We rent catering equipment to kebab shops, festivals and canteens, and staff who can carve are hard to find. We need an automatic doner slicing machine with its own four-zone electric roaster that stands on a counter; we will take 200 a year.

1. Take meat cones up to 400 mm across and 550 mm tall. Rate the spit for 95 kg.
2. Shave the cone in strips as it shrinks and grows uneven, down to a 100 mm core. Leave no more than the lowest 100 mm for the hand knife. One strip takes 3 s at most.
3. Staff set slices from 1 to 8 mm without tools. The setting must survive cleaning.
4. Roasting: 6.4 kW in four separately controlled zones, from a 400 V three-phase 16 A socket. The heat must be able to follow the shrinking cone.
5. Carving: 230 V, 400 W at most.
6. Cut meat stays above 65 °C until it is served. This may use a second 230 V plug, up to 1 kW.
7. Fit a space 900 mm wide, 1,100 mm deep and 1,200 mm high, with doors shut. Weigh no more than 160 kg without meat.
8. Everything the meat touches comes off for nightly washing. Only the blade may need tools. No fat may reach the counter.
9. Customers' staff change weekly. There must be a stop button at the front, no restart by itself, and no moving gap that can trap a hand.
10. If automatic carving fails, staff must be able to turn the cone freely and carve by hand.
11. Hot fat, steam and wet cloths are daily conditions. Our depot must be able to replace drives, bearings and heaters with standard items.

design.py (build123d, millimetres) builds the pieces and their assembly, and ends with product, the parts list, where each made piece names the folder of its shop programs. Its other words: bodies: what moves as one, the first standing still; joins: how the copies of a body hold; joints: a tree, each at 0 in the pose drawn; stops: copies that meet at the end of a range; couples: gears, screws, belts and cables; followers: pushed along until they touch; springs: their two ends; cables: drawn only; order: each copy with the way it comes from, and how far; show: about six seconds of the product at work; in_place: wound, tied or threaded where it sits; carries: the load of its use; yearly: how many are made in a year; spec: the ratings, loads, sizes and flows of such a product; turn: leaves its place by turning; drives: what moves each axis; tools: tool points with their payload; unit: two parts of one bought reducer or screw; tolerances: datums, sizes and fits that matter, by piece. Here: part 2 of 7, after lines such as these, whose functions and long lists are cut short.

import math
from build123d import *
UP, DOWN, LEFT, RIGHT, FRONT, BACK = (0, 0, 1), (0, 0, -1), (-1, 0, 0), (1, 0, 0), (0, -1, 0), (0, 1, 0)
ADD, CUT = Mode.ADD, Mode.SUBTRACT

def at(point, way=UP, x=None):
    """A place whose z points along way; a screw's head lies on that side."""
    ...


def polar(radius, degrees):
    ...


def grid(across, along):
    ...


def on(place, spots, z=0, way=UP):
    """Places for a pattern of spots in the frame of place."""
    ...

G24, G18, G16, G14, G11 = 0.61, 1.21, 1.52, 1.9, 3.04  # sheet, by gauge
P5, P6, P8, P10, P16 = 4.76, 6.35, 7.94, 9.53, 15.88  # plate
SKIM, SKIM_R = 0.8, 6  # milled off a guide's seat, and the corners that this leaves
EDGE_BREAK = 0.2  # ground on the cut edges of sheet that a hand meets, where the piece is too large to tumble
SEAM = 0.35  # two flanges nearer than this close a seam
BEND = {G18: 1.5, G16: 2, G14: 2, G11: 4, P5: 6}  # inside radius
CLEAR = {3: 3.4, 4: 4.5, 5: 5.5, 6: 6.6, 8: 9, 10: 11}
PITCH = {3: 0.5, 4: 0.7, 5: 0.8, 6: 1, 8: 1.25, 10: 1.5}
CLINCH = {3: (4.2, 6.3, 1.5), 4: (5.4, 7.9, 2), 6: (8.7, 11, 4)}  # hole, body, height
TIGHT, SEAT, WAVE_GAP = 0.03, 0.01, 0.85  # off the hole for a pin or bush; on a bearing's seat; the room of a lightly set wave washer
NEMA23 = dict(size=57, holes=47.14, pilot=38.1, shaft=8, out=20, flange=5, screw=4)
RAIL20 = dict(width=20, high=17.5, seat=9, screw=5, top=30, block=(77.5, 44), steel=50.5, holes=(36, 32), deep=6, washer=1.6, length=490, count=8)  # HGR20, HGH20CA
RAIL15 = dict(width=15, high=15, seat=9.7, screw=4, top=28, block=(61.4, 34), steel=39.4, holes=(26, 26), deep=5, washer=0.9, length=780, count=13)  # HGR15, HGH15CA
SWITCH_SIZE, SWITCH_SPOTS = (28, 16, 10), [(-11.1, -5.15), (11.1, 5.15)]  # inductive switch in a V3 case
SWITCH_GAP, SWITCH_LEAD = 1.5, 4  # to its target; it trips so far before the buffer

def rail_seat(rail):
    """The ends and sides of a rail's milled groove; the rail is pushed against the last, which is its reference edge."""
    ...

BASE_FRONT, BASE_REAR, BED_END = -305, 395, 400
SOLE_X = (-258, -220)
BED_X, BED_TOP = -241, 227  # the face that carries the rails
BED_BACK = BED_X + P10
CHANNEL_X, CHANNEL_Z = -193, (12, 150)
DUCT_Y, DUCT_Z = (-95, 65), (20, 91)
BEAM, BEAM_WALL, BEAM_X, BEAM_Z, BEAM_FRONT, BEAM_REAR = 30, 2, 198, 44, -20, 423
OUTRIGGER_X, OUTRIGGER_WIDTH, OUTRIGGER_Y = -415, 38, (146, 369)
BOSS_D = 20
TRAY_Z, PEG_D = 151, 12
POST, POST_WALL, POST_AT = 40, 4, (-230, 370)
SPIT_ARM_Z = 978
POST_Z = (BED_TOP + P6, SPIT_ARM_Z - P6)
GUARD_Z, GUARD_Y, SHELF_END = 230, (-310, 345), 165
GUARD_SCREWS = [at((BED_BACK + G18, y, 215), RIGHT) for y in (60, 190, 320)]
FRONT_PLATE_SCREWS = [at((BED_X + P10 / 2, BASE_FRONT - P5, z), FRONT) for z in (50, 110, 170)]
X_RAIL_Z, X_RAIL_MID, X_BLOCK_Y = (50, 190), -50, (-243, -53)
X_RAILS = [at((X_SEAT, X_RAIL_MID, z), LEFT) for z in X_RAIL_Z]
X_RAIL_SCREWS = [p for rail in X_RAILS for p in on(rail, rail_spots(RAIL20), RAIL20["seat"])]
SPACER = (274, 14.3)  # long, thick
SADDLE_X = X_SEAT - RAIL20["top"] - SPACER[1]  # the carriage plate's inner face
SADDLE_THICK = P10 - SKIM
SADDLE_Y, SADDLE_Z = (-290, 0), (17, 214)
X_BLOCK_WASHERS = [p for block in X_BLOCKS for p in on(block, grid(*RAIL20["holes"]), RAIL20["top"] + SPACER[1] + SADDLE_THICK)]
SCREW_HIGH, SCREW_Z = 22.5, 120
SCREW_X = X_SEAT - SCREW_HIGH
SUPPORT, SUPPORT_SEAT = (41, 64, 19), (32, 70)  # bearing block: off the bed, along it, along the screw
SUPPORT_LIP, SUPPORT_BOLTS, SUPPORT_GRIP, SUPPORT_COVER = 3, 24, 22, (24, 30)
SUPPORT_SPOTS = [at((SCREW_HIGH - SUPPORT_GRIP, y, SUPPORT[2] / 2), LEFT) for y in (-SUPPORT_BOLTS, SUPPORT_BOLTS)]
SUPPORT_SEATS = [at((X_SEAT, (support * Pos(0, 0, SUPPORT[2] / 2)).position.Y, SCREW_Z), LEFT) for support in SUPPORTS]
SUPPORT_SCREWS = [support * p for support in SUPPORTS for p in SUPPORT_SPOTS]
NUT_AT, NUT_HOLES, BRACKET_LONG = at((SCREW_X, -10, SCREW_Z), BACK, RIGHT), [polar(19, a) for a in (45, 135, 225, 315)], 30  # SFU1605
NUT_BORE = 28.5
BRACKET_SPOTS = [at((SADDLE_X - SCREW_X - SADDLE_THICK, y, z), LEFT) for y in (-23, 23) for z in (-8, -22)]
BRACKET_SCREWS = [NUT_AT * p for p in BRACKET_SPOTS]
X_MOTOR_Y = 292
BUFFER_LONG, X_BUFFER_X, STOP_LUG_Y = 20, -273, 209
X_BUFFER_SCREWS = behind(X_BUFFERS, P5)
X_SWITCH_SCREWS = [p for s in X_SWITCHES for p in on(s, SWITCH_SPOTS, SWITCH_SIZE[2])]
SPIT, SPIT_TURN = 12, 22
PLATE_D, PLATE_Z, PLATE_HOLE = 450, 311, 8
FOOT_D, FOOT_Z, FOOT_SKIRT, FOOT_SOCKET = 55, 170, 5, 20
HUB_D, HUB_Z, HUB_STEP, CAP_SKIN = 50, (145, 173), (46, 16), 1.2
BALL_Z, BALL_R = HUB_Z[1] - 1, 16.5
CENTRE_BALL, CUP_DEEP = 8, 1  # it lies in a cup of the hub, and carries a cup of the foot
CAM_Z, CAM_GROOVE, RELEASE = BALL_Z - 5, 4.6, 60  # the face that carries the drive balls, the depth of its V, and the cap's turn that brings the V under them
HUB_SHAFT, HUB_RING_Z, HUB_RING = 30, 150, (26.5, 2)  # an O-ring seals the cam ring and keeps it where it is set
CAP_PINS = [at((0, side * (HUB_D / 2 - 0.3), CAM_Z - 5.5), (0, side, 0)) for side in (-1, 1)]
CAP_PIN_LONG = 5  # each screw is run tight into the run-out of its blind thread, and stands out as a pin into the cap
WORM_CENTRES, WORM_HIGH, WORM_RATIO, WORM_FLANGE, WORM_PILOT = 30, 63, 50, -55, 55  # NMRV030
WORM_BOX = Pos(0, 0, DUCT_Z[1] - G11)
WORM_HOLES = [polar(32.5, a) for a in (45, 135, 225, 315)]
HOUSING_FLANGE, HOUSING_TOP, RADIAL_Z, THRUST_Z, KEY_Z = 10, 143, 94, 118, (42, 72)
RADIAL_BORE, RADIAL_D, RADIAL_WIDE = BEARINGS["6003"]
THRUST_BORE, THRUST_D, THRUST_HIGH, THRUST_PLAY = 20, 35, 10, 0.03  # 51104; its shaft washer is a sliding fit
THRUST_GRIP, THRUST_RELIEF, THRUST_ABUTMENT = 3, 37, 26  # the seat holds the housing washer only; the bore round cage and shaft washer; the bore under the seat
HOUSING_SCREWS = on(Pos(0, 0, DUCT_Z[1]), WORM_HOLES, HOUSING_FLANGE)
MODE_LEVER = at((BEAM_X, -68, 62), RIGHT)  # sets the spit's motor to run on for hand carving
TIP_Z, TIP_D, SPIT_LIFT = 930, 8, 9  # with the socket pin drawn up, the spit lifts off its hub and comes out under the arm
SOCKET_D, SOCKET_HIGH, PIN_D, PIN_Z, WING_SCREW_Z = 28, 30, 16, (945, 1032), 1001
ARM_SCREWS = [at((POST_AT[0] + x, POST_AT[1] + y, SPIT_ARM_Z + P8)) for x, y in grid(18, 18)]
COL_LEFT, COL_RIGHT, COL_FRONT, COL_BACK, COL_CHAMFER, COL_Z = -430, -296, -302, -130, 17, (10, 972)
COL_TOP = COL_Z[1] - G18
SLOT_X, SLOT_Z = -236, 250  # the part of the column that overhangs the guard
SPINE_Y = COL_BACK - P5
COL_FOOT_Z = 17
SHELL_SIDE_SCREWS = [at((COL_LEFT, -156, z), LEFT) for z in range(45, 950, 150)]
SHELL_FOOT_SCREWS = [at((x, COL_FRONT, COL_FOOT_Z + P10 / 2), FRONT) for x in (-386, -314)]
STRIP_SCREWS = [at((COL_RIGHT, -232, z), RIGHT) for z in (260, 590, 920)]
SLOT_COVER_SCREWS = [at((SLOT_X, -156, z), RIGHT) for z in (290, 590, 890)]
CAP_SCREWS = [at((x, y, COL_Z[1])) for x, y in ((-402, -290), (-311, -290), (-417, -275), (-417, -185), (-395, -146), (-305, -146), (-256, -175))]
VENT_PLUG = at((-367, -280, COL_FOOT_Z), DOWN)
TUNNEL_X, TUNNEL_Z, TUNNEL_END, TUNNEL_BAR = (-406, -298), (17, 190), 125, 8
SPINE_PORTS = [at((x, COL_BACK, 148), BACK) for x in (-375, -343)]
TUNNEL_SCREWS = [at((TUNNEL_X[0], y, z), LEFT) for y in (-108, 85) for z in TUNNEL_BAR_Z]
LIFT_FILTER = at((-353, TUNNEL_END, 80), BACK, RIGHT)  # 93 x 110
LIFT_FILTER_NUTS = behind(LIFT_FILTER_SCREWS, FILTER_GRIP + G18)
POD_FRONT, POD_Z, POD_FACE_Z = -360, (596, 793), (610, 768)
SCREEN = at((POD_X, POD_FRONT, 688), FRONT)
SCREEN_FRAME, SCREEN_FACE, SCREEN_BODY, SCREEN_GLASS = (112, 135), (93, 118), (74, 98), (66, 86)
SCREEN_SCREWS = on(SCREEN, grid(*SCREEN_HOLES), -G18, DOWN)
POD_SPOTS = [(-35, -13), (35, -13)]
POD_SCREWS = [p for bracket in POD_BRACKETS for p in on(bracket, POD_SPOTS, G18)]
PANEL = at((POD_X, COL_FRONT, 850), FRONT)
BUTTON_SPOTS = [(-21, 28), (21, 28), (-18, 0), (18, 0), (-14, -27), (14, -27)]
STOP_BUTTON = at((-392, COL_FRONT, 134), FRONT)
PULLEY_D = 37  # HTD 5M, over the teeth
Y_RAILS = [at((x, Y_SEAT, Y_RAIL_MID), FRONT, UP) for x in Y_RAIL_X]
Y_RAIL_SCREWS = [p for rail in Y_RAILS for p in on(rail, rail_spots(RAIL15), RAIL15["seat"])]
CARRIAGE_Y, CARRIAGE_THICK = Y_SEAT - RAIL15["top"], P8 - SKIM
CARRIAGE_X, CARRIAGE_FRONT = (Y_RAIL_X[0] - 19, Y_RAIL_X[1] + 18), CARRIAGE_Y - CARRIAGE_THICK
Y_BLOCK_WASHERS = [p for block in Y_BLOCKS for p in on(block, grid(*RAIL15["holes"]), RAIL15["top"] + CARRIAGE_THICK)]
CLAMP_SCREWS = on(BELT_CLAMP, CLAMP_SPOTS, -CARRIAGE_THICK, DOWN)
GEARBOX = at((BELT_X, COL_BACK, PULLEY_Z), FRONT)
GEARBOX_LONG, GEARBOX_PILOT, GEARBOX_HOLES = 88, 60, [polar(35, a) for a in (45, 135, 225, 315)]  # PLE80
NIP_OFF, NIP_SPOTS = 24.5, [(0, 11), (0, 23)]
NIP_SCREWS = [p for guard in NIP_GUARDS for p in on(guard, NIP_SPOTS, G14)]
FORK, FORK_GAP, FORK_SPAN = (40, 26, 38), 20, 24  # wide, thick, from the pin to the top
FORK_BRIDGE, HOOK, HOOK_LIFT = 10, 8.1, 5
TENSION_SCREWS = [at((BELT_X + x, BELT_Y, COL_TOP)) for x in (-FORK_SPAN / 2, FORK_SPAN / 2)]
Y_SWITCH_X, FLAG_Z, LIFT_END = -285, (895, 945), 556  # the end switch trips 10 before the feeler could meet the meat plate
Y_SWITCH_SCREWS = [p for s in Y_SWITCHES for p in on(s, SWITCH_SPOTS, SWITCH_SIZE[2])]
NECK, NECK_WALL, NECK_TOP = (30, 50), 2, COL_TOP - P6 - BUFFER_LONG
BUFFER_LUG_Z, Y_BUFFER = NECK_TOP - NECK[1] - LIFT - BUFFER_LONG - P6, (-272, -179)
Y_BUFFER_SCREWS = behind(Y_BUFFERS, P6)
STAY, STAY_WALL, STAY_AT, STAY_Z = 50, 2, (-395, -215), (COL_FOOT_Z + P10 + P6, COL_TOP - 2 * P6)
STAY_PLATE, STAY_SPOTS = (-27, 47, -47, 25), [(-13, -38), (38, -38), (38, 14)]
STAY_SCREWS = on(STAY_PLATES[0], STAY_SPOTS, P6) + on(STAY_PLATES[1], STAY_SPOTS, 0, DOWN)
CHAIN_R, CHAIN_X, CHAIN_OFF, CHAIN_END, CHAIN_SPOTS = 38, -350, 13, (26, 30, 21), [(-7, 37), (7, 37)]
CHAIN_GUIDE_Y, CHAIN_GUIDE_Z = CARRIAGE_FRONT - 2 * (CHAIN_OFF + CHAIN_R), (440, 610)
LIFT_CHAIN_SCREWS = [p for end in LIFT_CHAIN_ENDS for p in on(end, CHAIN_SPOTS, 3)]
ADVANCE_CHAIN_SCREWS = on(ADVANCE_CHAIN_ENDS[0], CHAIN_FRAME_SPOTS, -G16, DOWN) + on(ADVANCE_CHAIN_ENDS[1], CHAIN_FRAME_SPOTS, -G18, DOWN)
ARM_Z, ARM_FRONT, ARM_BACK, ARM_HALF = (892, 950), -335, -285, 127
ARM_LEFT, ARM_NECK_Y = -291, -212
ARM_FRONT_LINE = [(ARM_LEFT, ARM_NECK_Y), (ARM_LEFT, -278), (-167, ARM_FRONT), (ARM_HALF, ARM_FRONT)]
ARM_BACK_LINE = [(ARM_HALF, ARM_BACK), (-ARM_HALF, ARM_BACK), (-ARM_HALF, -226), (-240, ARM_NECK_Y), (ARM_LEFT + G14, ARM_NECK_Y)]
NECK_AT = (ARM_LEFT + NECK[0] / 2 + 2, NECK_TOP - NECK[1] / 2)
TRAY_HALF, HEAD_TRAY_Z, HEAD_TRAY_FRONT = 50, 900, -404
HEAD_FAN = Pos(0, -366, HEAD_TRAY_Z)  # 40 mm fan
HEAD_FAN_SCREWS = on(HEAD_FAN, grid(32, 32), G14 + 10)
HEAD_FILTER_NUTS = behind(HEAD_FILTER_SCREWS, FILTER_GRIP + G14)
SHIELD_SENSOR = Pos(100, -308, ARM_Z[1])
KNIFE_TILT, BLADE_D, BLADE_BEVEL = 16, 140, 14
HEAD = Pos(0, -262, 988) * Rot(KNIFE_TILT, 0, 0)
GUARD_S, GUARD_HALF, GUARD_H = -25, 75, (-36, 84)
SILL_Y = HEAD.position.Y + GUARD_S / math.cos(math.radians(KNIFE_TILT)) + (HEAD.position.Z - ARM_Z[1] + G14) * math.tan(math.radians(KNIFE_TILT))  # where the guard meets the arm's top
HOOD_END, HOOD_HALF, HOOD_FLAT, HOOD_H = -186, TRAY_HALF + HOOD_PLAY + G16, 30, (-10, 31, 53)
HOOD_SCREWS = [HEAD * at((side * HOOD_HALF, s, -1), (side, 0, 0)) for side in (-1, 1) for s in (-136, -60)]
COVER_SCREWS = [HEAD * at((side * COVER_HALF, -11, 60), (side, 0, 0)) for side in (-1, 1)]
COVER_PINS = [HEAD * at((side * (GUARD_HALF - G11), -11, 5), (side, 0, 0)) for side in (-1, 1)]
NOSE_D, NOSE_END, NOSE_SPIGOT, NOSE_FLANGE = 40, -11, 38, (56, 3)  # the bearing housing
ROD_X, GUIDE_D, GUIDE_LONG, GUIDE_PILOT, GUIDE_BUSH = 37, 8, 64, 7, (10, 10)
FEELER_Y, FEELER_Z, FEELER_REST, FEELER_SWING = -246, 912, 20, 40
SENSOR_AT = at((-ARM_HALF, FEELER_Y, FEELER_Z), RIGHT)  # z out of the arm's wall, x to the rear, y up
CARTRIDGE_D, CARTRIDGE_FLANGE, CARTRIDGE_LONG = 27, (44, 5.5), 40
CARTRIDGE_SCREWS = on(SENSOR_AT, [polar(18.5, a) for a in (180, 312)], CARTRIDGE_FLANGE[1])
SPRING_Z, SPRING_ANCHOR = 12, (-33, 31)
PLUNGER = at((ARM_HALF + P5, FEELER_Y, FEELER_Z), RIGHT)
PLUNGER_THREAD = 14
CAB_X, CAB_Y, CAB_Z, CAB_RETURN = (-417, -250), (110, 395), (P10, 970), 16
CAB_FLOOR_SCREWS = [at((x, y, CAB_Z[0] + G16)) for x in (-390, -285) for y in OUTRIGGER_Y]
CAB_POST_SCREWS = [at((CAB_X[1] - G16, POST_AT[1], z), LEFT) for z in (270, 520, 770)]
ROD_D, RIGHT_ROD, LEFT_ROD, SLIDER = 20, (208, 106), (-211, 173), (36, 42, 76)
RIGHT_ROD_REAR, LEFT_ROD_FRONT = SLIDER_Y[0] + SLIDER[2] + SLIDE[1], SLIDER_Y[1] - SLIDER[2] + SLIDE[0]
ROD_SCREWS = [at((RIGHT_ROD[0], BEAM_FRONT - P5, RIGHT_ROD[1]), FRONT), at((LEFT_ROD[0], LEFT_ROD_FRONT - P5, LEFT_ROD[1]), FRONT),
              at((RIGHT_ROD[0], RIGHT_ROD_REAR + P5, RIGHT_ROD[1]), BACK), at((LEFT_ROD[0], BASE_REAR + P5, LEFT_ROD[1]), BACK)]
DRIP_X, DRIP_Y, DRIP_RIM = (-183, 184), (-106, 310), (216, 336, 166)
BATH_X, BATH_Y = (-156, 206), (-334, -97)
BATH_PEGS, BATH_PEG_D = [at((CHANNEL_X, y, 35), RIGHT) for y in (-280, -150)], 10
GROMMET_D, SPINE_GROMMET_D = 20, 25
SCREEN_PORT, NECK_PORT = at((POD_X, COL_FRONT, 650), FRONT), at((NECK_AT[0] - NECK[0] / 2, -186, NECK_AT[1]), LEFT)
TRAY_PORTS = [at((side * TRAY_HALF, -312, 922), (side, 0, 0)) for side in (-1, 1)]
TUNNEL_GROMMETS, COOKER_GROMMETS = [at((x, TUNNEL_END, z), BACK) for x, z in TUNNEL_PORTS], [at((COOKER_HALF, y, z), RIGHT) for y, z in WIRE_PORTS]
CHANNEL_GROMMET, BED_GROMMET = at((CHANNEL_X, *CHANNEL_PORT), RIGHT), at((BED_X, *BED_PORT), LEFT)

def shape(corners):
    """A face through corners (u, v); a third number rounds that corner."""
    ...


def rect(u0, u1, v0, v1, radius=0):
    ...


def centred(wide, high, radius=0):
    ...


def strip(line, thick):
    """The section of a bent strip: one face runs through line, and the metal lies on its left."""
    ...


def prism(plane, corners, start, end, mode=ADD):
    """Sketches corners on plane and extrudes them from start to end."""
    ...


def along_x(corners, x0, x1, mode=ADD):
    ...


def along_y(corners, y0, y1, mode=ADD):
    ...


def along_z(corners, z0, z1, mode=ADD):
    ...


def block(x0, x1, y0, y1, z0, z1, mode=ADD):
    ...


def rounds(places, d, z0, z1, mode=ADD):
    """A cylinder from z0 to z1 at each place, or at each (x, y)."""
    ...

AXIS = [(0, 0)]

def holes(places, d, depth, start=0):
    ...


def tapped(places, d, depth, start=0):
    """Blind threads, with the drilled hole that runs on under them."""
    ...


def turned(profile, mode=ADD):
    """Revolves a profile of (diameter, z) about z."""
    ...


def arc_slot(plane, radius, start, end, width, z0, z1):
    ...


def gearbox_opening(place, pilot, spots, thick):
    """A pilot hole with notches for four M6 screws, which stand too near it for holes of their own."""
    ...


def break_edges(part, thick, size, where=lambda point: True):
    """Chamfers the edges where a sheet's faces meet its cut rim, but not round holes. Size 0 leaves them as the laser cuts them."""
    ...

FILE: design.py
def fold(panels, thick, side, edge_break=0):
    """Sheet metal from the corners of its panels, (x, y, z) or (x, y, z, radius). The metal lies toward side of the first panel.
    Each later panel is bent from an earlier one along its own first edge, with reliefs where the bend ends inside the sheet.
    Edges at a bend or inside a seam, which no belt reaches, take no edge break."""
    radius, sheets, bends = BEND[thick], [], []
    for corners in panels:
        points = [Vector(*c[:3]) for c in corners]
        sheet = dict(corners=corners, points=points, cuts=[], roots=[], winding=sum((a.cross(b) for a, b in zip(points, points[1:] + points[:1])), Vector()).normalized())
        sheet["normal"] = sheet["winding"] * math.copysign(1, sheet["winding"].dot(Vector(side)))
        start, way, length = points[0], (points[1] - points[0]).normalized(), (points[1] - points[0]).length
        for parent in sheets:
            for a, b in zip(parent["points"], parent["points"][1:] + parent["points"][:1]):
                lo, hi = sorted((p - start).dot(way) for p in (a, b))
                if "plane" in sheet or max((p - start).cross(way).length for p in (a, b)) > 1e-3 or min(hi, length) - max(lo, 0) < 1:
                    continue
                out, on_ward = (b - a).normalized().cross(parent["winding"]), sheet["winding"].cross(way)
                angle, pivot = out.get_angle(on_ward), out.cross(on_ward).normalized()
                sheet["normal"] = parent["normal"].rotate(Axis((0, 0, 0), pivot), angle)
                sheet["plane"] = Plane(start, way, sheet["normal"])
                inward = on_ward.dot(parent["normal"]) > 0
                back = (radius + thick * inward) * math.tan(math.radians(angle / 2))
                band = lambda s0, s1, deep, toward: [start + way * s + toward * t for s, t in ((s0, -0.01), (s1, -0.01), (s1, deep), (s0, deep))]
                ends = [(lo - 0.01, None) if lo > -4 * thick - back else (0, -1), (hi + 0.01, None) if hi < length + 4 * thick + back else (length, 1)]
                parent["cuts"] += [band(ends[0][0], ends[1][0], back, -out)]
                parent["cuts"] += [band(s, s + sense * 1.5 * thick, back + thick, -out) for s, sense in ends if sense]
                sheet["cuts"].append(band(-3 * back, length + 3 * back, back, on_ward))
                bends.append((parent, sheet, start - out * back, start + on_ward * back, way, pivot, angle, radius + thick if inward else -radius))
        sheet.setdefault("plane", Plane(start, way, sheet["normal"]))
        sheets.append(sheet)
    for sheet in sheets:
        flat = lambda p: tuple(sheet["plane"].to_local_coords(p))[:2]
        with BuildSketch(sheet["plane"]) as sketch:
            add(shape([(*flat(p), *c[3:]) for p, c in zip(sheet["points"], sheet["corners"])]))
            for cut in sheet["cuts"]:
                add(shape([flat(p) for p in cut]), mode=CUT)
        sheet["face"] = sketch.sketch
    for parent, sheet, leaves, lands, way, pivot, angle, centre in bends:
        spans = [[(Vector(v) - p).dot(way) for v in s["face"].vertices() if (Vector(v) - p).cross(way).length < 1e-3] for s, p in ((parent, leaves), (sheet, lands))]
        lo, hi = max(map(min, spans)), min(map(max, spans))
        edge = Face(Wire.make_polygon([leaves + way * s + parent["normal"] * t for s, t in ((lo, 0), (hi, 0), (hi, thick), (lo, thick))]))
        revolve(edge, Axis(leaves + parent["normal"] * centre, pivot), angle)
        for s, p in ((parent, leaves), (sheet, lands)):
            s["roots"].append(Edge.make_line(p + way * lo, p + way * hi))
    slabs = [Solid.extrude(sheet["face"].face(), sheet["normal"] * thick) for sheet in sheets]
    for sheet, slab in zip(sheets, slabs):
        off_bends = lambda point: all(root.distance_to(point) > 3 * thick for root in sheet["roots"])
        off_seams = lambda point: all(other.distance_to(point) > SEAM for other in slabs if other is not slab)
        with BuildPart(mode=Mode.PRIVATE) as panel:
            add(slab)
            break_edges(panel.part, thick, edge_break, lambda point: off_bends(point) and off_seams(point))
        add(panel.part)


def level(corners, z):
    return [(c[0], c[1], z, *c[2:]) for c in corners]


def wall(a, b, z0, z1, inset=0):
    """An upright panel over the edge a to b, drawn in by inset at both ends."""
    way = (Vector(*b) - Vector(*a)).normalized() * inset
    a, b = (a[0] + way.X, a[1] + way.Y), (b[0] - way.X, b[1] - way.Y)
    return [(*a, z0), (*b, z0), (*b, z1), (*a, z1)]


def open_box(x0, x1, y0, y1, z0, z1, thick):
    """Panels of a floor at z0 and four walls up (or down) to z1; the walls meet corner to corner, for welding."""
    corners = [(x0, y0), (x1, y0), (x1, y1), (x0, y1)]
    return [level(corners, z0)] + [wall(a, b, z0, z1, thick + 0.1) for a, b in zip(corners, corners[1:] + corners[:1])]


def in_head(x, s, h):
    """A point of the head's frame, in the machine's."""
    return tuple((HEAD * Pos(x, s, h)).position)


def square_tube(wide, high, wall_thick, length):
    along_z(centred(wide, high, 2 * wall_thick), 0, length)
    along_z(centred(wide - 2 * wall_thick, high - 2 * wall_thick, wall_thick), 0, length, CUT)


# ================================================================ base
def make_bed(edge_break=EDGE_BREAK):
    """The upright plate that carries the advance axis; the motor lies in the notch at its rear end.
    The seats of both rails and both bearing blocks are milled in one set-up; the base is then stitch-welded with them clamped to a flat table."""
    half = NEMA23["size"] / 2 + 3
    with BuildPart() as bed:
        along_x(rect(BASE_FRONT, BED_END, P10, BED_TOP), BED_X, BED_BACK)
        along_x(rect(X_MOTOR_Y - P6, BED_END, SCREW_Z - half, SCREW_Z + half), BED_X, BED_BACK, CUT)
        break_edges(bed.part, P10, edge_break)
        for rail in X_RAILS:
            prism(rail, rect(*rail_seat(RAIL20), SKIM_R), 0, SKIM, CUT)
        for seat in SUPPORT_SEATS:
            prism(seat, centred(*SUPPORT_SEAT, SKIM_R), 0, SKIM, CUT)
        holes([BED_GROMMET], GROMMET_D, P10)
        holes(X_RAIL_SCREWS + SUPPORT_SCREWS, 5, 40)
        holes(X_SWITCH_SCREWS, 3, 25)
        holes(GUARD_SCREWS, 4, 12)
        tapped(FRONT_PLATE_SCREWS, 4, 9, P5)
    return bed.part


def make_sole():
    with BuildPart() as sole:
        block(*SOLE_X, BASE_FRONT - P5, BED_END, 0, P10)
    return sole.part


def make_outrigger():
    """Carries the cabinet."""
    with BuildPart() as bar:
        block(OUTRIGGER_X, SOLE_X[0], -OUTRIGGER_WIDTH / 2, OUTRIGGER_WIDTH / 2, 0, P10)
        rounds([(x, 0) for x in sorted({p.position.X for p in CAB_FLOOR_SCREWS})], 5, 0, P10, CUT)
    return bar.part


def make_bed_channel(edge_break=EDGE_BREAK):
    """Closes the bed to a box, which is also the cable way to the spit drive."""
    with BuildPart() as channel:
        along_y(strip([(BED_BACK, CHANNEL_Z[0]), (CHANNEL_X, CHANNEL_Z[0]), (CHANNEL_X, CHANNEL_Z[1]), (BED_BACK, CHANNEL_Z[1])], G11), BASE_FRONT, BED_END)
        holes([CHANNEL_GROMMET], GROMMET_D, G11)
        break_edges(channel.part, G11, edge_break)
    return channel.part


def make_drive_duct(edge_break=EDGE_BREAK):
    """Spans from the bed to the side beam; the spit stands on it and its gearbox hangs in it."""
    with BuildPart() as duct:
        along_x(strip([(DUCT_Y[1], DUCT_Z[0]), (DUCT_Y[1], DUCT_Z[1]), (DUCT_Y[0], DUCT_Z[1]), (DUCT_Y[0], DUCT_Z[0])], G11), CHANNEL_X, BEAM_X - G11)
        break_edges(duct.part, G11, edge_break)
        gearbox_opening(WORM_BOX, WORM_PILOT, WORM_HOLES, G11)
    return duct.part


def make_duct_end():
    with BuildPart() as end:
        along_x([(DUCT_Y[0], DUCT_Z[0]), (DUCT_Y[1], DUCT_Z[0]), (DUCT_Y[1], DUCT_Z[1], 7), (DUCT_Y[0], DUCT_Z[1], 7)], BEAM_X - G11, BEAM_X)
        holes([MODE_LEVER], 16.3, G11)
    return end.part


def make_side_beam():
    with BuildPart() as beam:
        square_tube(BEAM, BEAM, BEAM_WALL, BEAM_REAR - BEAM_FRONT)
    return beam.part


def make_rear_beam():
    with BuildPart() as beam:
        square_tube(BEAM, BEAM, BEAM_WALL, BEAM_X - CHANNEL_X)
        holes([at((0, BEAM / 2, 200), BACK)], 4, BEAM_WALL)  # vent
    return beam.part


def make_front_rod_bracket():
    x, z = RIGHT_ROD
    with BuildPart() as bracket:
        along_y([(BEAM_X, BEAM_Z), (BEAM_X + BEAM, BEAM_Z), (BEAM_X + BEAM, z - 22), (x + 26, z - 10, 5), (x + 22, z + 14, 5), (x + 13, z + 28, 4),
                 (x - 10, z + 28, 4), (x - 22, z + 4, 4), (BEAM_X, z - 13)], BEAM_FRONT - P5, BEAM_FRONT)
        holes(ROD_SCREWS[:1], CLEAR[6], P5)
    return bracket.part


def make_rear_rod_bracket():
    """Lies on the side beam and reaches back past its end; it is the slide's rear stop."""
    (x, z), top, y = RIGHT_ROD, BEAM_Z + BEAM, RIGHT_ROD_REAR + P5
    with BuildPart() as bracket:
        along_x(strip([(BASE_REAR - 4, top), (y, top), (y, z + 10)], P5), x - 15, x + 15)
        holes(ROD_SCREWS[2:3], CLEAR[6], P5)
    return bracket.part


def make_left_rod_bracket():
    with BuildPart() as bracket:
        along_z([(-16, CHANNEL_Z[1] - LEFT_ROD[1]), (11, CHANNEL_Z[1] - LEFT_ROD[1]), (11, 10, 5), (-16, 10, 5)], -P5, 0)
        holes(AXIS, CLEAR[6], P5)
    return bracket.part


def make_foot_boss():
    with BuildPart() as boss:
        turned([(10, 0), (BOSS_D - 1, 0), (BOSS_D, 0.5), (BOSS_D, BEAM - 0.5), (BOSS_D - 1, BEAM), (10, BEAM)])
    return boss.part


def make_tray_peg():
    with BuildPart() as peg:
        rounds(AXIS, PEG_D, 0, TRAY_Z - DUCT_Z[1])
    return peg.part


def make_bath_peg():
    """The water bath is pushed onto two of these, up to their shoulders."""
    shoulder, d = BATH_X[0] - CHANNEL_X, BATH_PEG_D
    with BuildPart() as peg:
        turned([(0, 0), (d + 5, 0), (d + 6, 0.5), (d + 6, shoulder), (d, shoulder), (d, shoulder + 8), (d - 5, shoulder + 13), (0, shoulder + 13)])
    return peg.part


def make_tray_bracket():
    """Reaches forward from the rear beam under the drip tray."""
    top = BEAM_Z + BEAM
    with BuildPart() as bracket:
        along_x([(BASE_REAR - 26, top), (BASE_REAR - 4, top), (BASE_REAR - 4, top + 10, 5), (DRIP_Y[1] - 2, TRAY_Z), (DRIP_Y[1] - 35, TRAY_Z, 3), (DRIP_Y[1] - 35, TRAY_Z - 8, 3)], -P5 / 2, P5 / 2)
    return bracket.part


def make_stop_lug():
    """Carries the rear buffer."""
    with BuildPart() as lug:
        along_y([(BED_X, X_RAIL_Z[0] - 36), (BED_X, X_RAIL_Z[0] + 22), (X_BUFFER_X - 10, X_RAIL_Z[0] + 22, 5), (X_BUFFER_X - 10, X_RAIL_Z[0] - 15, 5)], STOP_LUG_Y, STOP_LUG_Y + P5)
        holes(X_BUFFER_SCREWS[1:], CLEAR[4], P5)
    return lug.part


def make_motor_plate():
    """Stands in the bed's notch; takes a NEMA 23 motor."""
    half = NEMA23["size"] / 2 + 2.8
    with BuildPart() as plate:
        along_z([(-half, -half, 3), (BED_BACK - SCREW_X, -half), (BED_BACK - SCREW_X, half), (-half, half, 3)], 0, P6)
        rounds(AXIS, NEMA23["pilot"] + 0.3, 0, P6, CUT)
        rounds(grid(NEMA23["holes"], NEMA23["holes"]), 4, 0, P6, CUT)
    return plate.part


def make_post():
    with BuildPart() as post:
        square_tube(POST, POST, POST_WALL, POST_Z[1] - POST_Z[0])
        holes([at((-POST / 2, 0, p.position.Z - POST_Z[0]), LEFT) for p in CAB_POST_SCREWS], 4, POST_WALL)
    return post.part


def make_post_plate():
    """Foot and cap of the post."""
    with BuildPart() as plate:
        along_z(centred(POST, POST, 2 * POST_WALL), 0, P6)
        rounds([(p.position.X - POST_AT[0], p.position.Y - POST_AT[1]) for p in ARM_SCREWS], 6, 0, P6, CUT)
    return plate.part


def make_front_plate():
    """Closes the bed and carries the front buffer."""
    with BuildPart() as plate:
        along_y([(-280, P10), (CHANNEL_X, P10), (CHANNEL_X, CHANNEL_Z[1], 7), (BED_BACK, CHANNEL_Z[1]), (BED_BACK, GUARD_Z - G18, 3), (-280, GUARD_Z - G18, 1)], BASE_FRONT - P5, BASE_FRONT)
        holes(FRONT_PLATE_SCREWS + X_BUFFER_SCREWS[:1], CLEAR[4], P5)
    return plate.part


def make_rail_guard(edge_break=EDGE_BREAK):
    """Covers the rails and leads fat into the trays."""
    x = BED_BACK + G18
    with BuildPart() as guard:
        along_y(strip([(-171, 173), (-173, 183), (x, 195), (x, GUARD_Z), (-284, GUARD_Z), (-284, GUARD_Z - 9)], G18), *GUARD_Y)
        block(-290, CAB_X[1] + 1, CAB_Y[0] - 2, GUARD_Y[1], 200, GUARD_Z, CUT)
        block(BED_BACK - 1, -160, SHELF_END, GUARD_Y[1], 160, 202, CUT)
        holes(GUARD_SCREWS, CLEAR[4], G18)
        break_edges(guard.part, G18, edge_break)
    return guard.part


# ================================================================ advance axis
def make_bearing_block():
    """Takes one or two 6001 bearings of the ball screw."""
    high, wide, long = SUPPORT
    with BuildPart() as support:
        along_z(rect(SCREW_HIGH - high, SCREW_HIGH, -wide / 2, wide / 2), 0, long)
        turned([(0, 0), (23, 0), (23, SUPPORT_LIP), (28 - SEAT, SUPPORT_LIP), (28 - SEAT, long - 0.4), (28.8, long), (0, long)], CUT)
        holes(SUPPORT_SPOTS, CLEAR[5], SUPPORT_GRIP)
        rounds(SUPPORT_SPOTS, 10, 0, high - SUPPORT_GRIP, CUT)
        tapped(on(Pos(), grid(*SUPPORT_COVER), long), 4, 9)
    return support.part


def make_bearing_cover():
    with BuildPart() as cover:
        along_z(centred(SUPPORT_COVER[0] + 12, SUPPORT_COVER[1] + 12, 4), 0, G11)
        rounds(AXIS, 23, 0, G11, CUT)
        rounds(grid(*SUPPORT_COVER), CLEAR[4], 0, G11, CUT)
    return cover.part


def make_nut_bracket():
    """Takes an SFU1605 nut, which has 0.25 all round to find the screw's axis; its screws are tightened once the carriage has been run to both ends."""
    with BuildPart() as bracket:
        along_z(rect(SADDLE_X - SCREW_X, SCREW_HIGH - 2, -28, 28), -BRACKET_LONG, 0)
        turned([(0, -BRACKET_LONG), (NUT_BORE, -BRACKET_LONG), (NUT_BORE, -0.4), (NUT_BORE + 0.8, 0), (0, 0)], CUT)
        tapped(NUT_HOLES, 5, 12)
        tapped(BRACKET_SPOTS, 5, 13, SADDLE_THICK)
    return bracket.part


def make_block_spacer():
    """Milled on both faces; it lifts the carriage plate clear of the ball screw, and the lower one's ends meet the buffers."""
    (long, thick), span = SPACER, X_BLOCK_Y[1] - X_BLOCK_Y[0]
    with BuildPart() as spacer:
        along_z(centred(long, RAIL20["block"][1], 3), 0, thick)
        rounds([(x + side * span / 2, y) for side in (-1, 1) for x, y in grid(*RAIL20["holes"])], CLEAR[5], 0, thick, CUT)
    return spacer.part


def make_carriage_plate(edge_break=EDGE_BREAK):
    """Its inner face is milled after welding."""
    with BuildPart() as plate:
        along_x(rect(*SADDLE_Y, *SADDLE_Z, 3), SADDLE_X - SADDLE_THICK, SADDLE_X)
        along_x(rect(-270, -165, 90, 150, 12), SADDLE_X - SADDLE_THICK, SADDLE_X, CUT)
        holes(X_BLOCK_WASHERS + BRACKET_SCREWS, CLEAR[5], SADDLE_THICK)
        break_edges(plate.part, SADDLE_THICK, edge_break)
    return plate.part


# ================================================================ spit
def make_spit_housing():
    """Takes a 6003 bearing from below, and a 51104 thrust bearing and a 30 x 42 x 7 seal from above; its recess fits the gearbox's pilot."""
    z, top, shoulder, grip = DUCT_Z[1], HOUSING_TOP, RADIAL_Z + RADIAL_WIDE, THRUST_Z + THRUST_GRIP
    with BuildPart() as housing:
        turned([(WORM_PILOT + 0.1, z), (79, z), (80, z + 0.5), (80, z + HOUSING_FLANGE - 0.5), (79, z + HOUSING_FLANGE), (52, z + HOUSING_FLANGE), (52, top - 1), (50, top),
                (43, top), (42, top - 0.5), (42, top - 7), (THRUST_RELIEF, top - 7), (THRUST_RELIEF, grip + 1), (THRUST_D - SEAT, grip), (THRUST_D - SEAT, THRUST_Z),
                (THRUST_ABUTMENT, THRUST_Z), (THRUST_ABUTMENT, shoulder + 2), (31, shoulder + 2), (31, shoulder), (RADIAL_D - SEAT, shoulder),
                (RADIAL_D - SEAT, z + 3), (RADIAL_D + 1, z + 2.5), (WORM_PILOT + 0.1, z + 2.5)])
        holes(HOUSING_SCREWS, CLEAR[6], HOUSING_FLANGE)
    return housing.part


def make_drive_hub():
    """Shaft and hub in one; a 5 x 5 key to DIN 6885 drives it, and its head guides the three balls.
    It slides through the thrust bearing, and is pressed only into the 6003, whose inner ring stands on a sleeve from below."""
    end, head, d, groove = KEY_Z[0] - 6, HUB_STEP[0] - 0.06, HUB_SHAFT, (HUB_RING_Z - 1.325, HUB_RING_Z + 1.325)
    journal, pilot, step, shoulder = RADIAL_BORE + SEAT, THRUST_BORE - THRUST_PLAY, RADIAL_Z + RADIAL_WIDE + 2, THRUST_Z + THRUST_HIGH
    with BuildPart() as hub:
        turned([(0, end), (13, end), (13.98, end + 0.5), (13.98, RADIAL_Z - 2), (RADIAL_BORE - 1, RADIAL_Z - 2), (journal, RADIAL_Z - 1), (journal, step),
                (THRUST_BORE - 2, step), (pilot, step + 2), (pilot, shoulder), (d - 2, shoulder), (d, shoulder + 2),
                (d, groove[0]), (d - 3.3, groove[0]), (d - 3.3, groove[1]), (d, groove[1]), (d, CAM_Z + 0.1), (head, CAM_Z + 0.1), (head, HUB_Z[1] - 0.5), (head - 1, HUB_Z[1]), (0, HUB_Z[1])])
        along_x(rect(-2.5, 2.5, *KEY_Z, 2.5), 4, 8, CUT)
        rounds([(-BALL_R, 0), (BALL_R, 0)], 10.1, CAM_Z - 4, HUB_Z[1], CUT)
        rounds(AXIS, CENTRE_BALL, BALL_Z - CENTRE_BALL / 2 + CUP_DEEP, HUB_Z[1], CUT)
        with Locations((0, 0, BALL_Z)):
            Sphere(CENTRE_BALL / 2, arc_size2=-30, align=None, mode=CUT)
    return hub.part


def make_cam_ring():
    """Turns with the cap under the hub's head. The drive balls stand on its face, and drop out of the spit's foot into its V."""
    low, step, bore, v = HUB_Z[0], HUB_Z[1] - HUB_STEP[1], HUB_SHAFT + 0.06, CAM_GROOVE
    with BuildPart() as ring:
        turned([(bore + 1, low), (HUB_D - 1, low), (HUB_D, low + 0.5), (HUB_D, step), (HUB_STEP[0] - 0.04, step), (HUB_STEP[0] - 0.04, CAM_Z - 0.5), (HUB_STEP[0] - 1, CAM_Z),
                (bore + 0.6, CAM_Z), (bore, CAM_Z - 0.8), (bore, low + 0.5)])
        prism(at((0, 0, CAM_Z), (*polar(1, -RELEASE), 0), UP), [(-v, 0), (0, -v), (0, v)], -HUB_D, HUB_D, CUT)
        tapped(CAP_PINS, 4, CAP_PIN_LONG + 1.5 * PITCH[4])
    return ring.part


def make_hub_cap():
    """Keeps the balls in the hub. A pin spanner turns it by a sixth, with the cam ring, and the spit then spins on its centre ball without power."""
    z, top, slot = HUB_Z[1] - HUB_STEP[1] + 0.1, HUB_Z[1] + CAP_SKIN, 9.8
    with BuildPart() as cap:
        turned([(0, HUB_Z[1]), (HUB_STEP[0], HUB_Z[1]), (HUB_STEP[0], z + 0.4), (HUB_STEP[0] + 0.8, z), (HUB_D - 1, z), (HUB_D, z + 0.5), (HUB_D, top - 1.5), (HUB_D - 3, top), (0, top)])
        for start in (0, 180):
            arc_slot(Plane.XY, BALL_R, start - RELEASE + 4.6, start, slot, HUB_Z[1], top)
        rounds(AXIS, 7.8, HUB_Z[1], top, CUT)
        holes(CAP_PINS + [Rot(0, 0, 90) * pin for pin in CAP_PINS], 4.1, 4, -1)
    return cap.part


def make_spit_foot():
    """Its cup stands on the centre ball; its two grooves take the drive balls, and its coned skirt finds the hub. The face round the cup is flat"""
    seat = FOOT_Z + FOOT_SKIRT
    with BuildPart() as foot:
        turned([(0, seat), (HUB_D + 0.4, seat), (HUB_D + 0.4, FOOT_Z + 2), (HUB_D + 3.2, FOOT_Z), (FOOT_D - 1, FOOT_Z), (FOOT_D, FOOT_Z + 0.5), (FOOT_D, PLATE_Z - 0.5), (FOOT_D - 1, PLATE_Z),
                (17, PLATE_Z), (17, PLATE_Z - FOOT_SOCKET), (0, PLATE_Z - FOOT_SOCKET)])
        with Locations((0, 0, BALL_Z)):
            Sphere(CENTRE_BALL / 2, mode=CUT)
        for side in (-1, 1):
            along_z(rect(side * BALL_R - 7, side * BALL_R + 7, -4.1, 4.1, 4.1), seat, seat + 3, CUT)
    return foot.part


def make_spit_bar():
    with BuildPart() as bar:
        along_z(centred(SPIT, SPIT), PLATE_Z - FOOT_SOCKET, TIP_Z)
    return bar.part


def make_spit_tip():
    with BuildPart() as tip:
        turned([(0, 0), (SPIT - 2, 0), (SPIT, 1), (SPIT, 8), (TIP_D - 0.08, 13), (TIP_D - 0.08, 29), (1.5, 36), (0, 36)])
    return tip.part


def make_meat_plate(edge_break=EDGE_BREAK):
    """Slides onto the spit by its slot and lies on the foot; off the machine it hangs by the hole in its rim."""
    half = SPIT / 2 + 0.2
    with BuildPart() as plate:
        rounds(AXIS, PLATE_D, 0, P5)
        along_z([(-half, -half), (half, -half), (half, PLATE_D / 2 - 14), (half + 10, PLATE_D / 2 + 1), (-half - 10, PLATE_D / 2 + 1), (-half, PLATE_D / 2 - 14)], 0, P5, CUT)
        rounds([(0, 15 - PLATE_D / 2)], PLATE_HOLE, 0, P5, CUT)
        break_edges(plate.part, P5, edge_break)
    return plate.part


def make_spit_arm(edge_break=EDGE_BREAK):
    left, right, rear, half = POST_AT[0] - POST / 2, POST_AT[0] + POST / 2, POST_AT[1] + POST / 2, SOCKET_D / 2 + 4
    with BuildPart() as arm:
        along_z([(left, rear, 6), (left, 280, 20), (-103, -half, 15), (half, -half, half), (half, half, half), (-80, half, 8), (right, 290, 10), (right, rear, 6)], SPIT_ARM_Z, SPIT_ARM_Z + P8)
        rounds(AXIS, PIN_D + 1, SPIT_ARM_Z, SPIT_ARM_Z + P8, CUT)
        holes(ARM_SCREWS, CLEAR[6], P8)
        break_edges(arm.part, P8, edge_break)
    return arm.part


def make_socket_sleeve():
    with BuildPart() as sleeve:
        turned([(PIN_D, 0), (SOCKET_D - 1, 0), (SOCKET_D, 0.5), (SOCKET_D, SOCKET_HIGH - 1), (SOCKET_D - 2, SOCKET_HIGH), (PIN_D + 1, SOCKET_HIGH), (PIN_D, SOCKET_HIGH - 0.5)])
        holes([at((SOCKET_D / 2, 0, WING_SCREW_Z - SPIT_ARM_Z - P8), RIGHT)], 6, 8)
    return sleeve.part


def make_socket_pin():
    """Drops over the spit's tip; takes an 8 x 12 x 12 bush."""
    long, d = PIN_Z[1] - PIN_Z[0], PIN_D - 0.1
    with BuildPart() as pin:
        turned([(12.6, 0), (d - 1, 0), (d, 0.5), (d, long - 14), (24, long - 4), (24, long - 1), (22, long), (0, long), (0, 24), (9, 24), (9, 12), (12 - TIGHT, 12), (12 - TIGHT, 0.3)])
    return pin.part


# ================================================================ column
def make_spine(edge_break=EDGE_BREAK):
    """The column's back and backbone; below the overhang it butts on the carriage plate.
    The rails' seats are milled in one set-up; the frame is then stitch-welded with them clamped to a flat bar."""
    with BuildPart() as spine:
        along_z(strip([(SLOT_X - G18, -180), (SLOT_X - G18, COL_BACK), (COL_LEFT + G18, COL_BACK), (COL_LEFT + G18, -176)], P5), COL_FOOT_Z, COL_TOP - P6)
        block(SADDLE_X - SADDLE_THICK, SLOT_X, -190, COL_BACK, 0, GUARD_Z + 6, CUT)
        break_edges(spine.part, P5, edge_break)
        gearbox_opening(GEARBOX, GEARBOX_PILOT, GEARBOX_HOLES, P5)
        for rail in Y_RAILS:
            prism(rail, rect(*rail_seat(RAIL15), SKIM_R), 0, SKIM, CUT)
        holes(SPINE_PORTS, SPINE_GROMMET_D, P5)
        holes(Y_RAIL_SCREWS + NIP_SCREWS, 4, 20)
        holes(SHELL_SIDE_SCREWS + SLOT_COVER_SCREWS, 4, P5, G18)
        holes(Y_SWITCH_SCREWS, 3, 20)
    return spine.part


def make_column_foot():
    left, front = COL_LEFT + G18 + P5, COL_FRONT + G18
    with BuildPart() as foot:
        along_z([(left, SPINE_Y, BEND[P5] + 1), (left, front + 12), (left + 12, front), (COL_RIGHT - 4, front), (COL_RIGHT - 4, SADDLE_Y[0]), (SADDLE_X - SADDLE_THICK, SADDLE_Y[0]), (SADDLE_X - SADDLE_THICK, SPINE_Y)],
                COL_FOOT_Z, COL_FOOT_Z + P10)
        tapped(SHELL_FOOT_SCREWS, 4, 9, G18)
        holes([VENT_PLUG], 10, P10)
        holes(STAY_SCREWS[:3], 6, P10, P6)
    return foot.part


def make_column_head():
    """The idler hangs from it."""
    left, front, right = COL_LEFT + G18 + 0.2, COL_FRONT + G18 + 0.2, COL_RIGHT - G18 - 0.2
    with BuildPart() as head:
        along_z([(left, COL_BACK), (left, front + COL_CHAMFER), (left + COL_CHAMFER, front), (right, front, 2), (right, -244), (SLOT_X - 3, -186), (SLOT_X - 3, COL_BACK)], COL_TOP - P6, COL_TOP)
        holes(CAP_SCREWS, 4, P6, G18)
        holes(TENSION_SCREWS, CLEAR[5], P6)
        holes(STAY_SCREWS[3:], 6, P6, P6)
        holes(Y_BUFFER_SCREWS[1:], CLEAR[4], P6)
    return head.part


def make_column_stay():
    """A closed tube from foot to head, which takes the column's twist. It is bolted in after the arm."""
    with BuildPart() as stay:
        square_tube(STAY, STAY, STAY_WALL, STAY_Z[1] - STAY_Z[0])
    return stay.part


def make_stay_plate():
    """Its hole vents the tube."""
    with BuildPart() as plate:
        along_z(rect(*STAY_PLATE, 4), 0, P6)
        rounds(AXIS, STAY - 14, 0, P6, CUT)
        rounds(STAY_SPOTS, CLEAR[6], 0, P6, CUT)
    return plate.part

def make_chain_guide():
    """Carries the fixed end of the lift's energy chain, and keeps its run from the screen's cables."""
    x, y = STAY_AT[0] + STAY / 2, CHAIN_GUIDE_Y - G11
    with BuildPart() as guide:
        along_z(strip([(x, STAY_AT[1] - 10), (x, y), (CHAIN_X + 16, y)], G11), *CHAIN_GUIDE_Z)
        holes(LIFT_CHAIN_SCREWS[:2], 3, G11, 3)
    return guide.part


def make_buffer_lug():
    x, y = Y_BUFFER
    with BuildPart() as lug:
        along_z([(x - 14, SPINE_Y), (x - 12, y - 9, 5), (x + 12, y - 9, 5), (x + 23, SPINE_Y)], BUFFER_LUG_Z, BUFFER_LUG_Z + P6)
        holes(Y_BUFFER_SCREWS[:1], CLEAR[4], P6)
    return lug.part


def make_tunnel_bar():
    """Carries the tunnel cover."""
    with BuildPart() as bar:
        along_x(rect(COL_BACK, TUNNEL_END - 25, -TUNNEL_BAR / 2, TUNNEL_BAR / 2), 0, P6)
        holes([at((0, y, 0), LEFT) for y in sorted({p.position.Y for p in TUNNEL_SCREWS})], 4, P6)
    return bar.part


def make_tunnel_cover(edge_break=EDGE_BREAK):
    """Hides the lift motor, and slides into the cabinet."""
    (x0, x1), (z0, z1), y0, y1, gap = TUNNEL_X, TUNNEL_Z, COL_BACK + 0.5, TUNNEL_END, G18 + 0.3
    with BuildPart() as cover:
        fold([[(x0, y0, z0), (x0, y1, z0), (x0, y1, z1), (x0, y0, z1)],
              *([(x0, y0, z), (x0, y1 - gap, z), (x1, y1 - gap, z), (x1, y0, z)] for z in TUNNEL_Z),
              [(x0, y1, z0 + gap), (x0, y1, z1 - gap), (x1, y1, z1 - gap), (x1, y1, z0 + gap)]], G18, RIGHT, edge_break)
        holes(TUNNEL_SCREWS, CLEAR[4], G18)
        prism(LIFT_FILTER, centred(76, 84, 6), -G18, 0, CUT)
        holes(LIFT_FILTER_NUTS, CLINCH[3][0], G18)
        holes(ADVANCE_CHAIN_SCREWS[2:], CLEAR[3], G18)
        holes(TUNNEL_GROMMETS, GROMMET_D, G18)
    return cover.part


def make_column_shell(edge_break=EDGE_BREAK):
    with BuildPart() as shell:
        along_z(strip([(COL_LEFT, -141), (COL_LEFT, COL_FRONT + COL_CHAMFER), (COL_LEFT + COL_CHAMFER, COL_FRONT), (COL_RIGHT, COL_FRONT), (COL_RIGHT, -224)], G18), COL_Z[0], COL_TOP)
        block(COL_RIGHT - 2, COL_RIGHT + 1, SADDLE_Y[0] - 1, -220, 0, SADDLE_Z[1] + 2, CUT)
        block(COL_RIGHT - 2, COL_RIGHT + 1, -246, -220, COL_TOP - P6 - 0.5, COL_TOP, CUT)
        holes(SHELL_SIDE_SCREWS + SHELL_FOOT_SCREWS + STRIP_SCREWS, CLEAR[4], G18)
        holes(on(PANEL, BUTTON_SPOTS), 12.3, G18)
        holes([STOP_BUTTON], 22.3, G18)
        holes([SCREEN_PORT], GROMMET_D, G18)
        break_edges(shell.part, G18, edge_break)
    return shell.part


def make_slot_strip():
    x = COL_RIGHT - G18
    with BuildPart() as lip:
        along_z(strip([(x, -244), (x, -197), (x - 14, -197)], G14), SADDLE_Z[1] + 4, COL_TOP - P6 - 1)
        holes(STRIP_SCREWS, CLINCH[4][0], G14, G18)
    return lip.part


def make_slot_cover(edge_break=EDGE_BREAK):
    with BuildPart() as cover:
        along_z(strip([(-256, -206), (SLOT_X, -187), (SLOT_X, -141)], G18), SLOT_Z, COL_TOP)
        block(-260, SLOT_X + 1, -210, -180, COL_TOP - P6 - 4, COL_TOP, CUT)
        holes(SLOT_COVER_SCREWS, CLEAR[4], G18)
        break_edges(cover.part, G18, edge_break)
    return cover.part


def make_column_cap(edge_break=EDGE_BREAK):
    a, b, z = Vector(COL_RIGHT, -250, COL_Z[1]), Vector(SLOT_X, -190, COL_Z[1]), COL_Z[1]
    way, lip = (b - a).normalized(), Vector(5, -5, -7)
    with BuildPart() as cap:
        fold([level([(COL_LEFT, COL_BACK, 3), (COL_LEFT, COL_FRONT + COL_CHAMFER, 2), (COL_LEFT + COL_CHAMFER, COL_FRONT, 2), (COL_RIGHT, COL_FRONT, 3), (a.X, a.Y), (b.X, b.Y), (SLOT_X, COL_BACK, 3)], z),
              [tuple(p) for p in (a + way * 3, b - way * 3, b - way * 7 + lip, a + way * 7 + lip)]], G18, DOWN, edge_break)
        holes(CAP_SCREWS, CLEAR[4], G18)
        rounds(TENSION_SCREWS + Y_BUFFER_SCREWS[1:], 10, 0, G18, CUT)
    return cap.part


def make_pod(edge_break=EDGE_BREAK):
    """Carries the touchscreen."""
    x0, x1, y, gap = COL_LEFT, COL_RIGHT, POD_FRONT, G18 + 0.4
    a, b, back, wrap = x0 + gap, x1 - gap, COL_FRONT - 0.2, COL_FRONT + COL_CHAMFER - 0.5
    knees = [(-335, POD_Z[0]), (-325, POD_Z[1])]
    slopes = [[(a, y, edge), (b, y, edge), (b, *knee), (a, *knee)] for edge, knee in zip(POD_FACE_Z, knees)]
    ends = [[(a, *knee), (b, *knee), (b, back, knee[1]), (x0 + COL_CHAMFER - 0.5, back, knee[1]), (a, wrap - gap, knee[1])] for knee in knees]
    sides = [[(x, y, POD_FACE_Z[0] + 1), (x, y, POD_FACE_Z[1] - 1), (x, *knees[1]), (x, rear, POD_Z[1]), (x, rear, POD_Z[0]), (x, *knees[0])] for x, rear in ((x0, wrap - gap), (x1, back))]
    with BuildPart() as pod:
        fold([[(x0, y, POD_FACE_Z[0]), (x1, y, POD_FACE_Z[0]), (x1, y, POD_FACE_Z[1]), (x0, y, POD_FACE_Z[1])], *slopes, *ends, *sides], G18, BACK, edge_break)
        prism(SCREEN, centred(SCREEN_BODY[0] + 1, SCREEN_BODY[1] + 1, 2), -G18, 0, CUT)
        holes(SCREEN_SCREWS, CLEAR[3], G18)
        holes(POD_SCREWS, CLEAR[4], G18)
    return pod.part


def make_pod_bracket():
    with BuildPart() as bracket:
        along_x(strip([(0, -18), (0, 0), (-20, 0)], G14), -44, 44)
        holes(POD_SPOTS, CLINCH[4][0], G14)
    return bracket.part


def make_screen_frame():
    with BuildPart() as frame:
        along_z(centred(*SCREEN_FRAME, 3), 0, G11)
        along_z(centred(SCREEN_FACE[0] + 0.8, SCREEN_FACE[1] + 0.8, 1), 0, G11, CUT)
    return frame.part


def make_button_panel(edge_break=EDGE_BREAK):
    with BuildPart() as panel:
        along_z([(-29, -50, 5), (29, -50, 5), (41, 40, 6), (0, 52, 90), (-41, 40, 6)], 0, G24)
        rounds(BUTTON_SPOTS, 12.3, 0, G24, CUT)
        break_edges(panel.part, G24, edge_break)
    return panel.part


def make_nip_guard():
    """Fills the room between the belt's runs, where they meet a wheel."""
    half = PULLEY_D / 2 - 3.5
    with BuildPart() as guard:
        along_x(strip([(0, 25), (0, 0), (29, 0)], G14), -half, half)
        rounds(NIP_SPOTS, CLEAR[4], 0, G14, CUT)
    return guard.part


def idler_hook():
    """A seat for the pin, and above it a way out to the side."""
    r, out = HOOK / 2, FORK[0]
    return [(-r, -4, r), (r, -4, r), (r, HOOK_LIFT - r), (out, HOOK_LIFT - r), (out, HOOK_LIFT + r), (-r, HOOK_LIFT + r, r)]


def make_idler_fork():
    """Hooks under the idler's pin once the belt is on. Two bolts in the column's head draw it up to tension the belt, and thin nuts lock them."""
    wide, thick, top = FORK
    with BuildPart() as fork:
        along_z(rect(-wide / 2, wide / 2, -12, top), -thick / 2, thick / 2)
        block(-wide / 2, wide / 2, -12, top - FORK_BRIDGE, -FORK_GAP / 2, FORK_GAP / 2, CUT)
        along_z(idler_hook(), -thick / 2, thick / 2, CUT)
        holes([at((x, top, 0), BACK) for x in (-FORK_SPAN / 2, FORK_SPAN / 2)], 5, FORK_BRIDGE)
    return fork.part


# ================================================================ arm
def arm_outline():
    outer, inner = BEND[G14] + G14, BEND[G14]
    front, back = ARM_FRONT_LINE, ARM_BACK_LINE
    return [front[0], (*front[1], outer), (*front[2], outer), front[3], back[0], (*back[1], inner), (*back[2], outer), (*back[3], outer)]


def make_lift_plate():
    """Bolts to the four lift blocks; the face that lies on them is milled after welding."""
    (left, right), neck, back = CARRIAGE_X, NECK_AT[0] + NECK[0] / 2 + 4, CARRIAGE_Y + SKIM
    with BuildPart() as plate:
        along_y([(left, 806, 4), (right, 806, 4), (right, ARM_Z[0] - 2, 3), (neck, ARM_Z[0] - 2, 3), (neck, ARM_Z[1], 3), (left, ARM_Z[1], 4)], CARRIAGE_FRONT, back)
        block(left, right + 4, CARRIAGE_Y, back, 800, ARM_Z[1], CUT)
        holes(Y_BLOCK_WASHERS + CLAMP_SCREWS, CLEAR[4], CARRIAGE_THICK)
        holes(LIFT_CHAIN_SCREWS[2:], 3, CARRIAGE_THICK, 3)
    return plate.part


def make_switch_flag():
    """Passes the lift's two switches; it is bent to set their gap."""
    x = Y_SWITCH_X + SWITCH_SIZE[1] / 2 + SWITCH_GAP
    with BuildPart() as flag:
        block(x, x + G14, CARRIAGE_Y + SKIM, SPINE_Y - 2, *FLAG_Z)
    return flag.part


def make_neck():
    """Reaches through the column's slot; the cables enter its side."""
    long = CARRIAGE_FRONT - ARM_NECK_Y
    with BuildPart() as neck:
        square_tube(*NECK, NECK_WALL, long)
        holes([at((-NECK[0] / 2, 0, NECK_PORT.position.Y - ARM_NECK_Y), LEFT)], GROMMET_D, NECK_WALL)
    return neck.part


def make_arm_floor(edge_break=EDGE_BREAK):
    with BuildPart() as floor:
        along_z(arm_outline(), ARM_Z[0], ARM_Z[0] + G14)
        break_edges(floor.part, G14, edge_break)
    return floor.part


def make_arm_roof():
    with BuildPart() as roof:
        along_z(arm_outline(), ARM_Z[1] - G14, ARM_Z[1])
        block(-TRAY_HALF, ARM_HALF + 1, ARM_FRONT - 1, ARM_BACK + 1, ARM_Z[1] - G14, ARM_Z[1], CUT)
    return roof.part


def make_arm_end_roof():
    """Thick enough for the shield sensor's thread."""
    with BuildPart() as roof:
        block(TRAY_HALF, ARM_HALF, ARM_FRONT, ARM_BACK, ARM_Z[1] - P5, ARM_Z[1])
        holes([SHIELD_SENSOR], 8, P5)
    return roof.part


def make_arm_front_wall():
    with BuildPart() as front:
        along_z(strip(ARM_FRONT_LINE, G14), ARM_Z[0] + G14, ARM_Z[1] - G14)
        block(-TRAY_HALF, TRAY_HALF, ARM_FRONT - 1, ARM_FRONT + 3, HEAD_TRAY_Z, ARM_Z[1], CUT)
        block(TRAY_HALF, ARM_HALF, ARM_FRONT - 1, ARM_FRONT + 3, ARM_Z[1] - P5, ARM_Z[1], CUT)
    return front.part


def make_arm_back_wall():
    with BuildPart() as back:
        along_z(strip(ARM_BACK_LINE, G14), ARM_Z[0] + G14, ARM_Z[1] - G14)
        prism(at((NECK_AT[0], ARM_NECK_Y, NECK_AT[1]), BACK), centred(20, 36, 5), -G14, 0, CUT)
        block(TRAY_HALF, ARM_HALF, ARM_BACK - 3, ARM_BACK + 1, ARM_Z[1] - P5, ARM_Z[1], CUT)
        holes([SENSOR_AT], CARTRIDGE_D + 0.3, G14)
        holes(CARTRIDGE_SCREWS, CLINCH[3][0], G14, CARTRIDGE_FLANGE[1])
        holes(on(SENSOR_AT, [SPRING_ANCHOR]), 3 - TIGHT, G14)
    return back.part


def make_cheek():
    """Closes the arm and carries the plunger."""
    with BuildPart() as cheek:
        along_x(rect(ARM_FRONT + 2, FEELER_Y + 20, *ARM_Z, 2), ARM_HALF, ARM_HALF + P5)
        holes([PLUNGER], PLUNGER_THREAD, P5)
    return cheek.part


def make_head_tray():
    """Let into the arm; the cutting unit lies in it."""
    rear, high, top = ARM_BACK - G14, 8, ARM_Z[1] - G14
    peak = (HEAD_TRAY_FRONT - HEAD.position.Y + high * math.sin(math.radians(KNIFE_TILT))) / math.cos(math.radians(KNIFE_TILT))
    with BuildPart() as tray:
        fold([level(rect(-TRAY_HALF, TRAY_HALF, HEAD_TRAY_FRONT, rear), HEAD_TRAY_Z),
              *([(x, HEAD_TRAY_FRONT, HEAD_TRAY_Z), (x, rear, HEAD_TRAY_Z), (x, rear, top), (x, SILL_Y, top), in_head(x, GUARD_S, high), in_head(x, peak, high)]
                for x in (-TRAY_HALF, TRAY_HALF))], G14, UP)
        rounds([HEAD_FAN], 36, 0, G14, CUT)
        holes(HEAD_FAN_SCREWS, 3, 15)
        holes(HEAD_FILTER_NUTS, CLINCH[3][0], G14)
        holes(HOOD_SCREWS, CLINCH[4][0], 5)
        holes(TRAY_PORTS, GROMMET_D, G14)
    return tray.part


def make_head_sill():
    """Closes the head between the arm and the knife guard, so that no fat gets in behind the blade."""
    with BuildPart() as sill:
        block(-TRAY_HALF, TRAY_HALF, ARM_BACK, SILL_Y, ARM_Z[1] - 2 * G14, ARM_Z[1] - G14)
    return sill.part


def make_knife_guard():
    """Stands behind the blade, and carries the blade cover and the guide rods, whose holes are reamed after welding."""
    with BuildPart() as guard:
        along_z(strip([(-GUARD_HALF, -2), (-GUARD_HALF, GUARD_S), (GUARD_HALF, GUARD_S), (GUARD_HALF, -2)], G11), *GUARD_H)
        holes([at((0, GUARD_S, 0), FRONT)], NOSE_D + 4, G11)
        holes([at((x, GUARD_S, 0), FRONT) for x in (-ROD_X, ROD_X)], GUIDE_PILOT, G11)
        holes([HEAD.inverse() * p for p in COVER_SCREWS], 5, G11, G18)
        rounds([HEAD.inverse() * p for p in COVER_PINS], 4 - TIGHT, 0, G11, CUT)
    return guard.part


def hood_line():
    low, crease, top = HOOD_H
    return [(HOOD_HALF, low), (HOOD_HALF, crease), (HOOD_FLAT, top), (-HOOD_FLAT, top), (-HOOD_HALF, crease), (-HOOD_HALF, low)]


def make_hood():
    """Butts on the knife guard, so that the slice keeps its thickness when it is put back."""
    with BuildPart() as hood:
        along_y(strip(hood_line(), G16), HOOD_END + G16, GUARD_S)
        holes([HEAD.inverse() * p for p in HOOD_SCREWS], CLEAR[4], G16)
    return hood.part
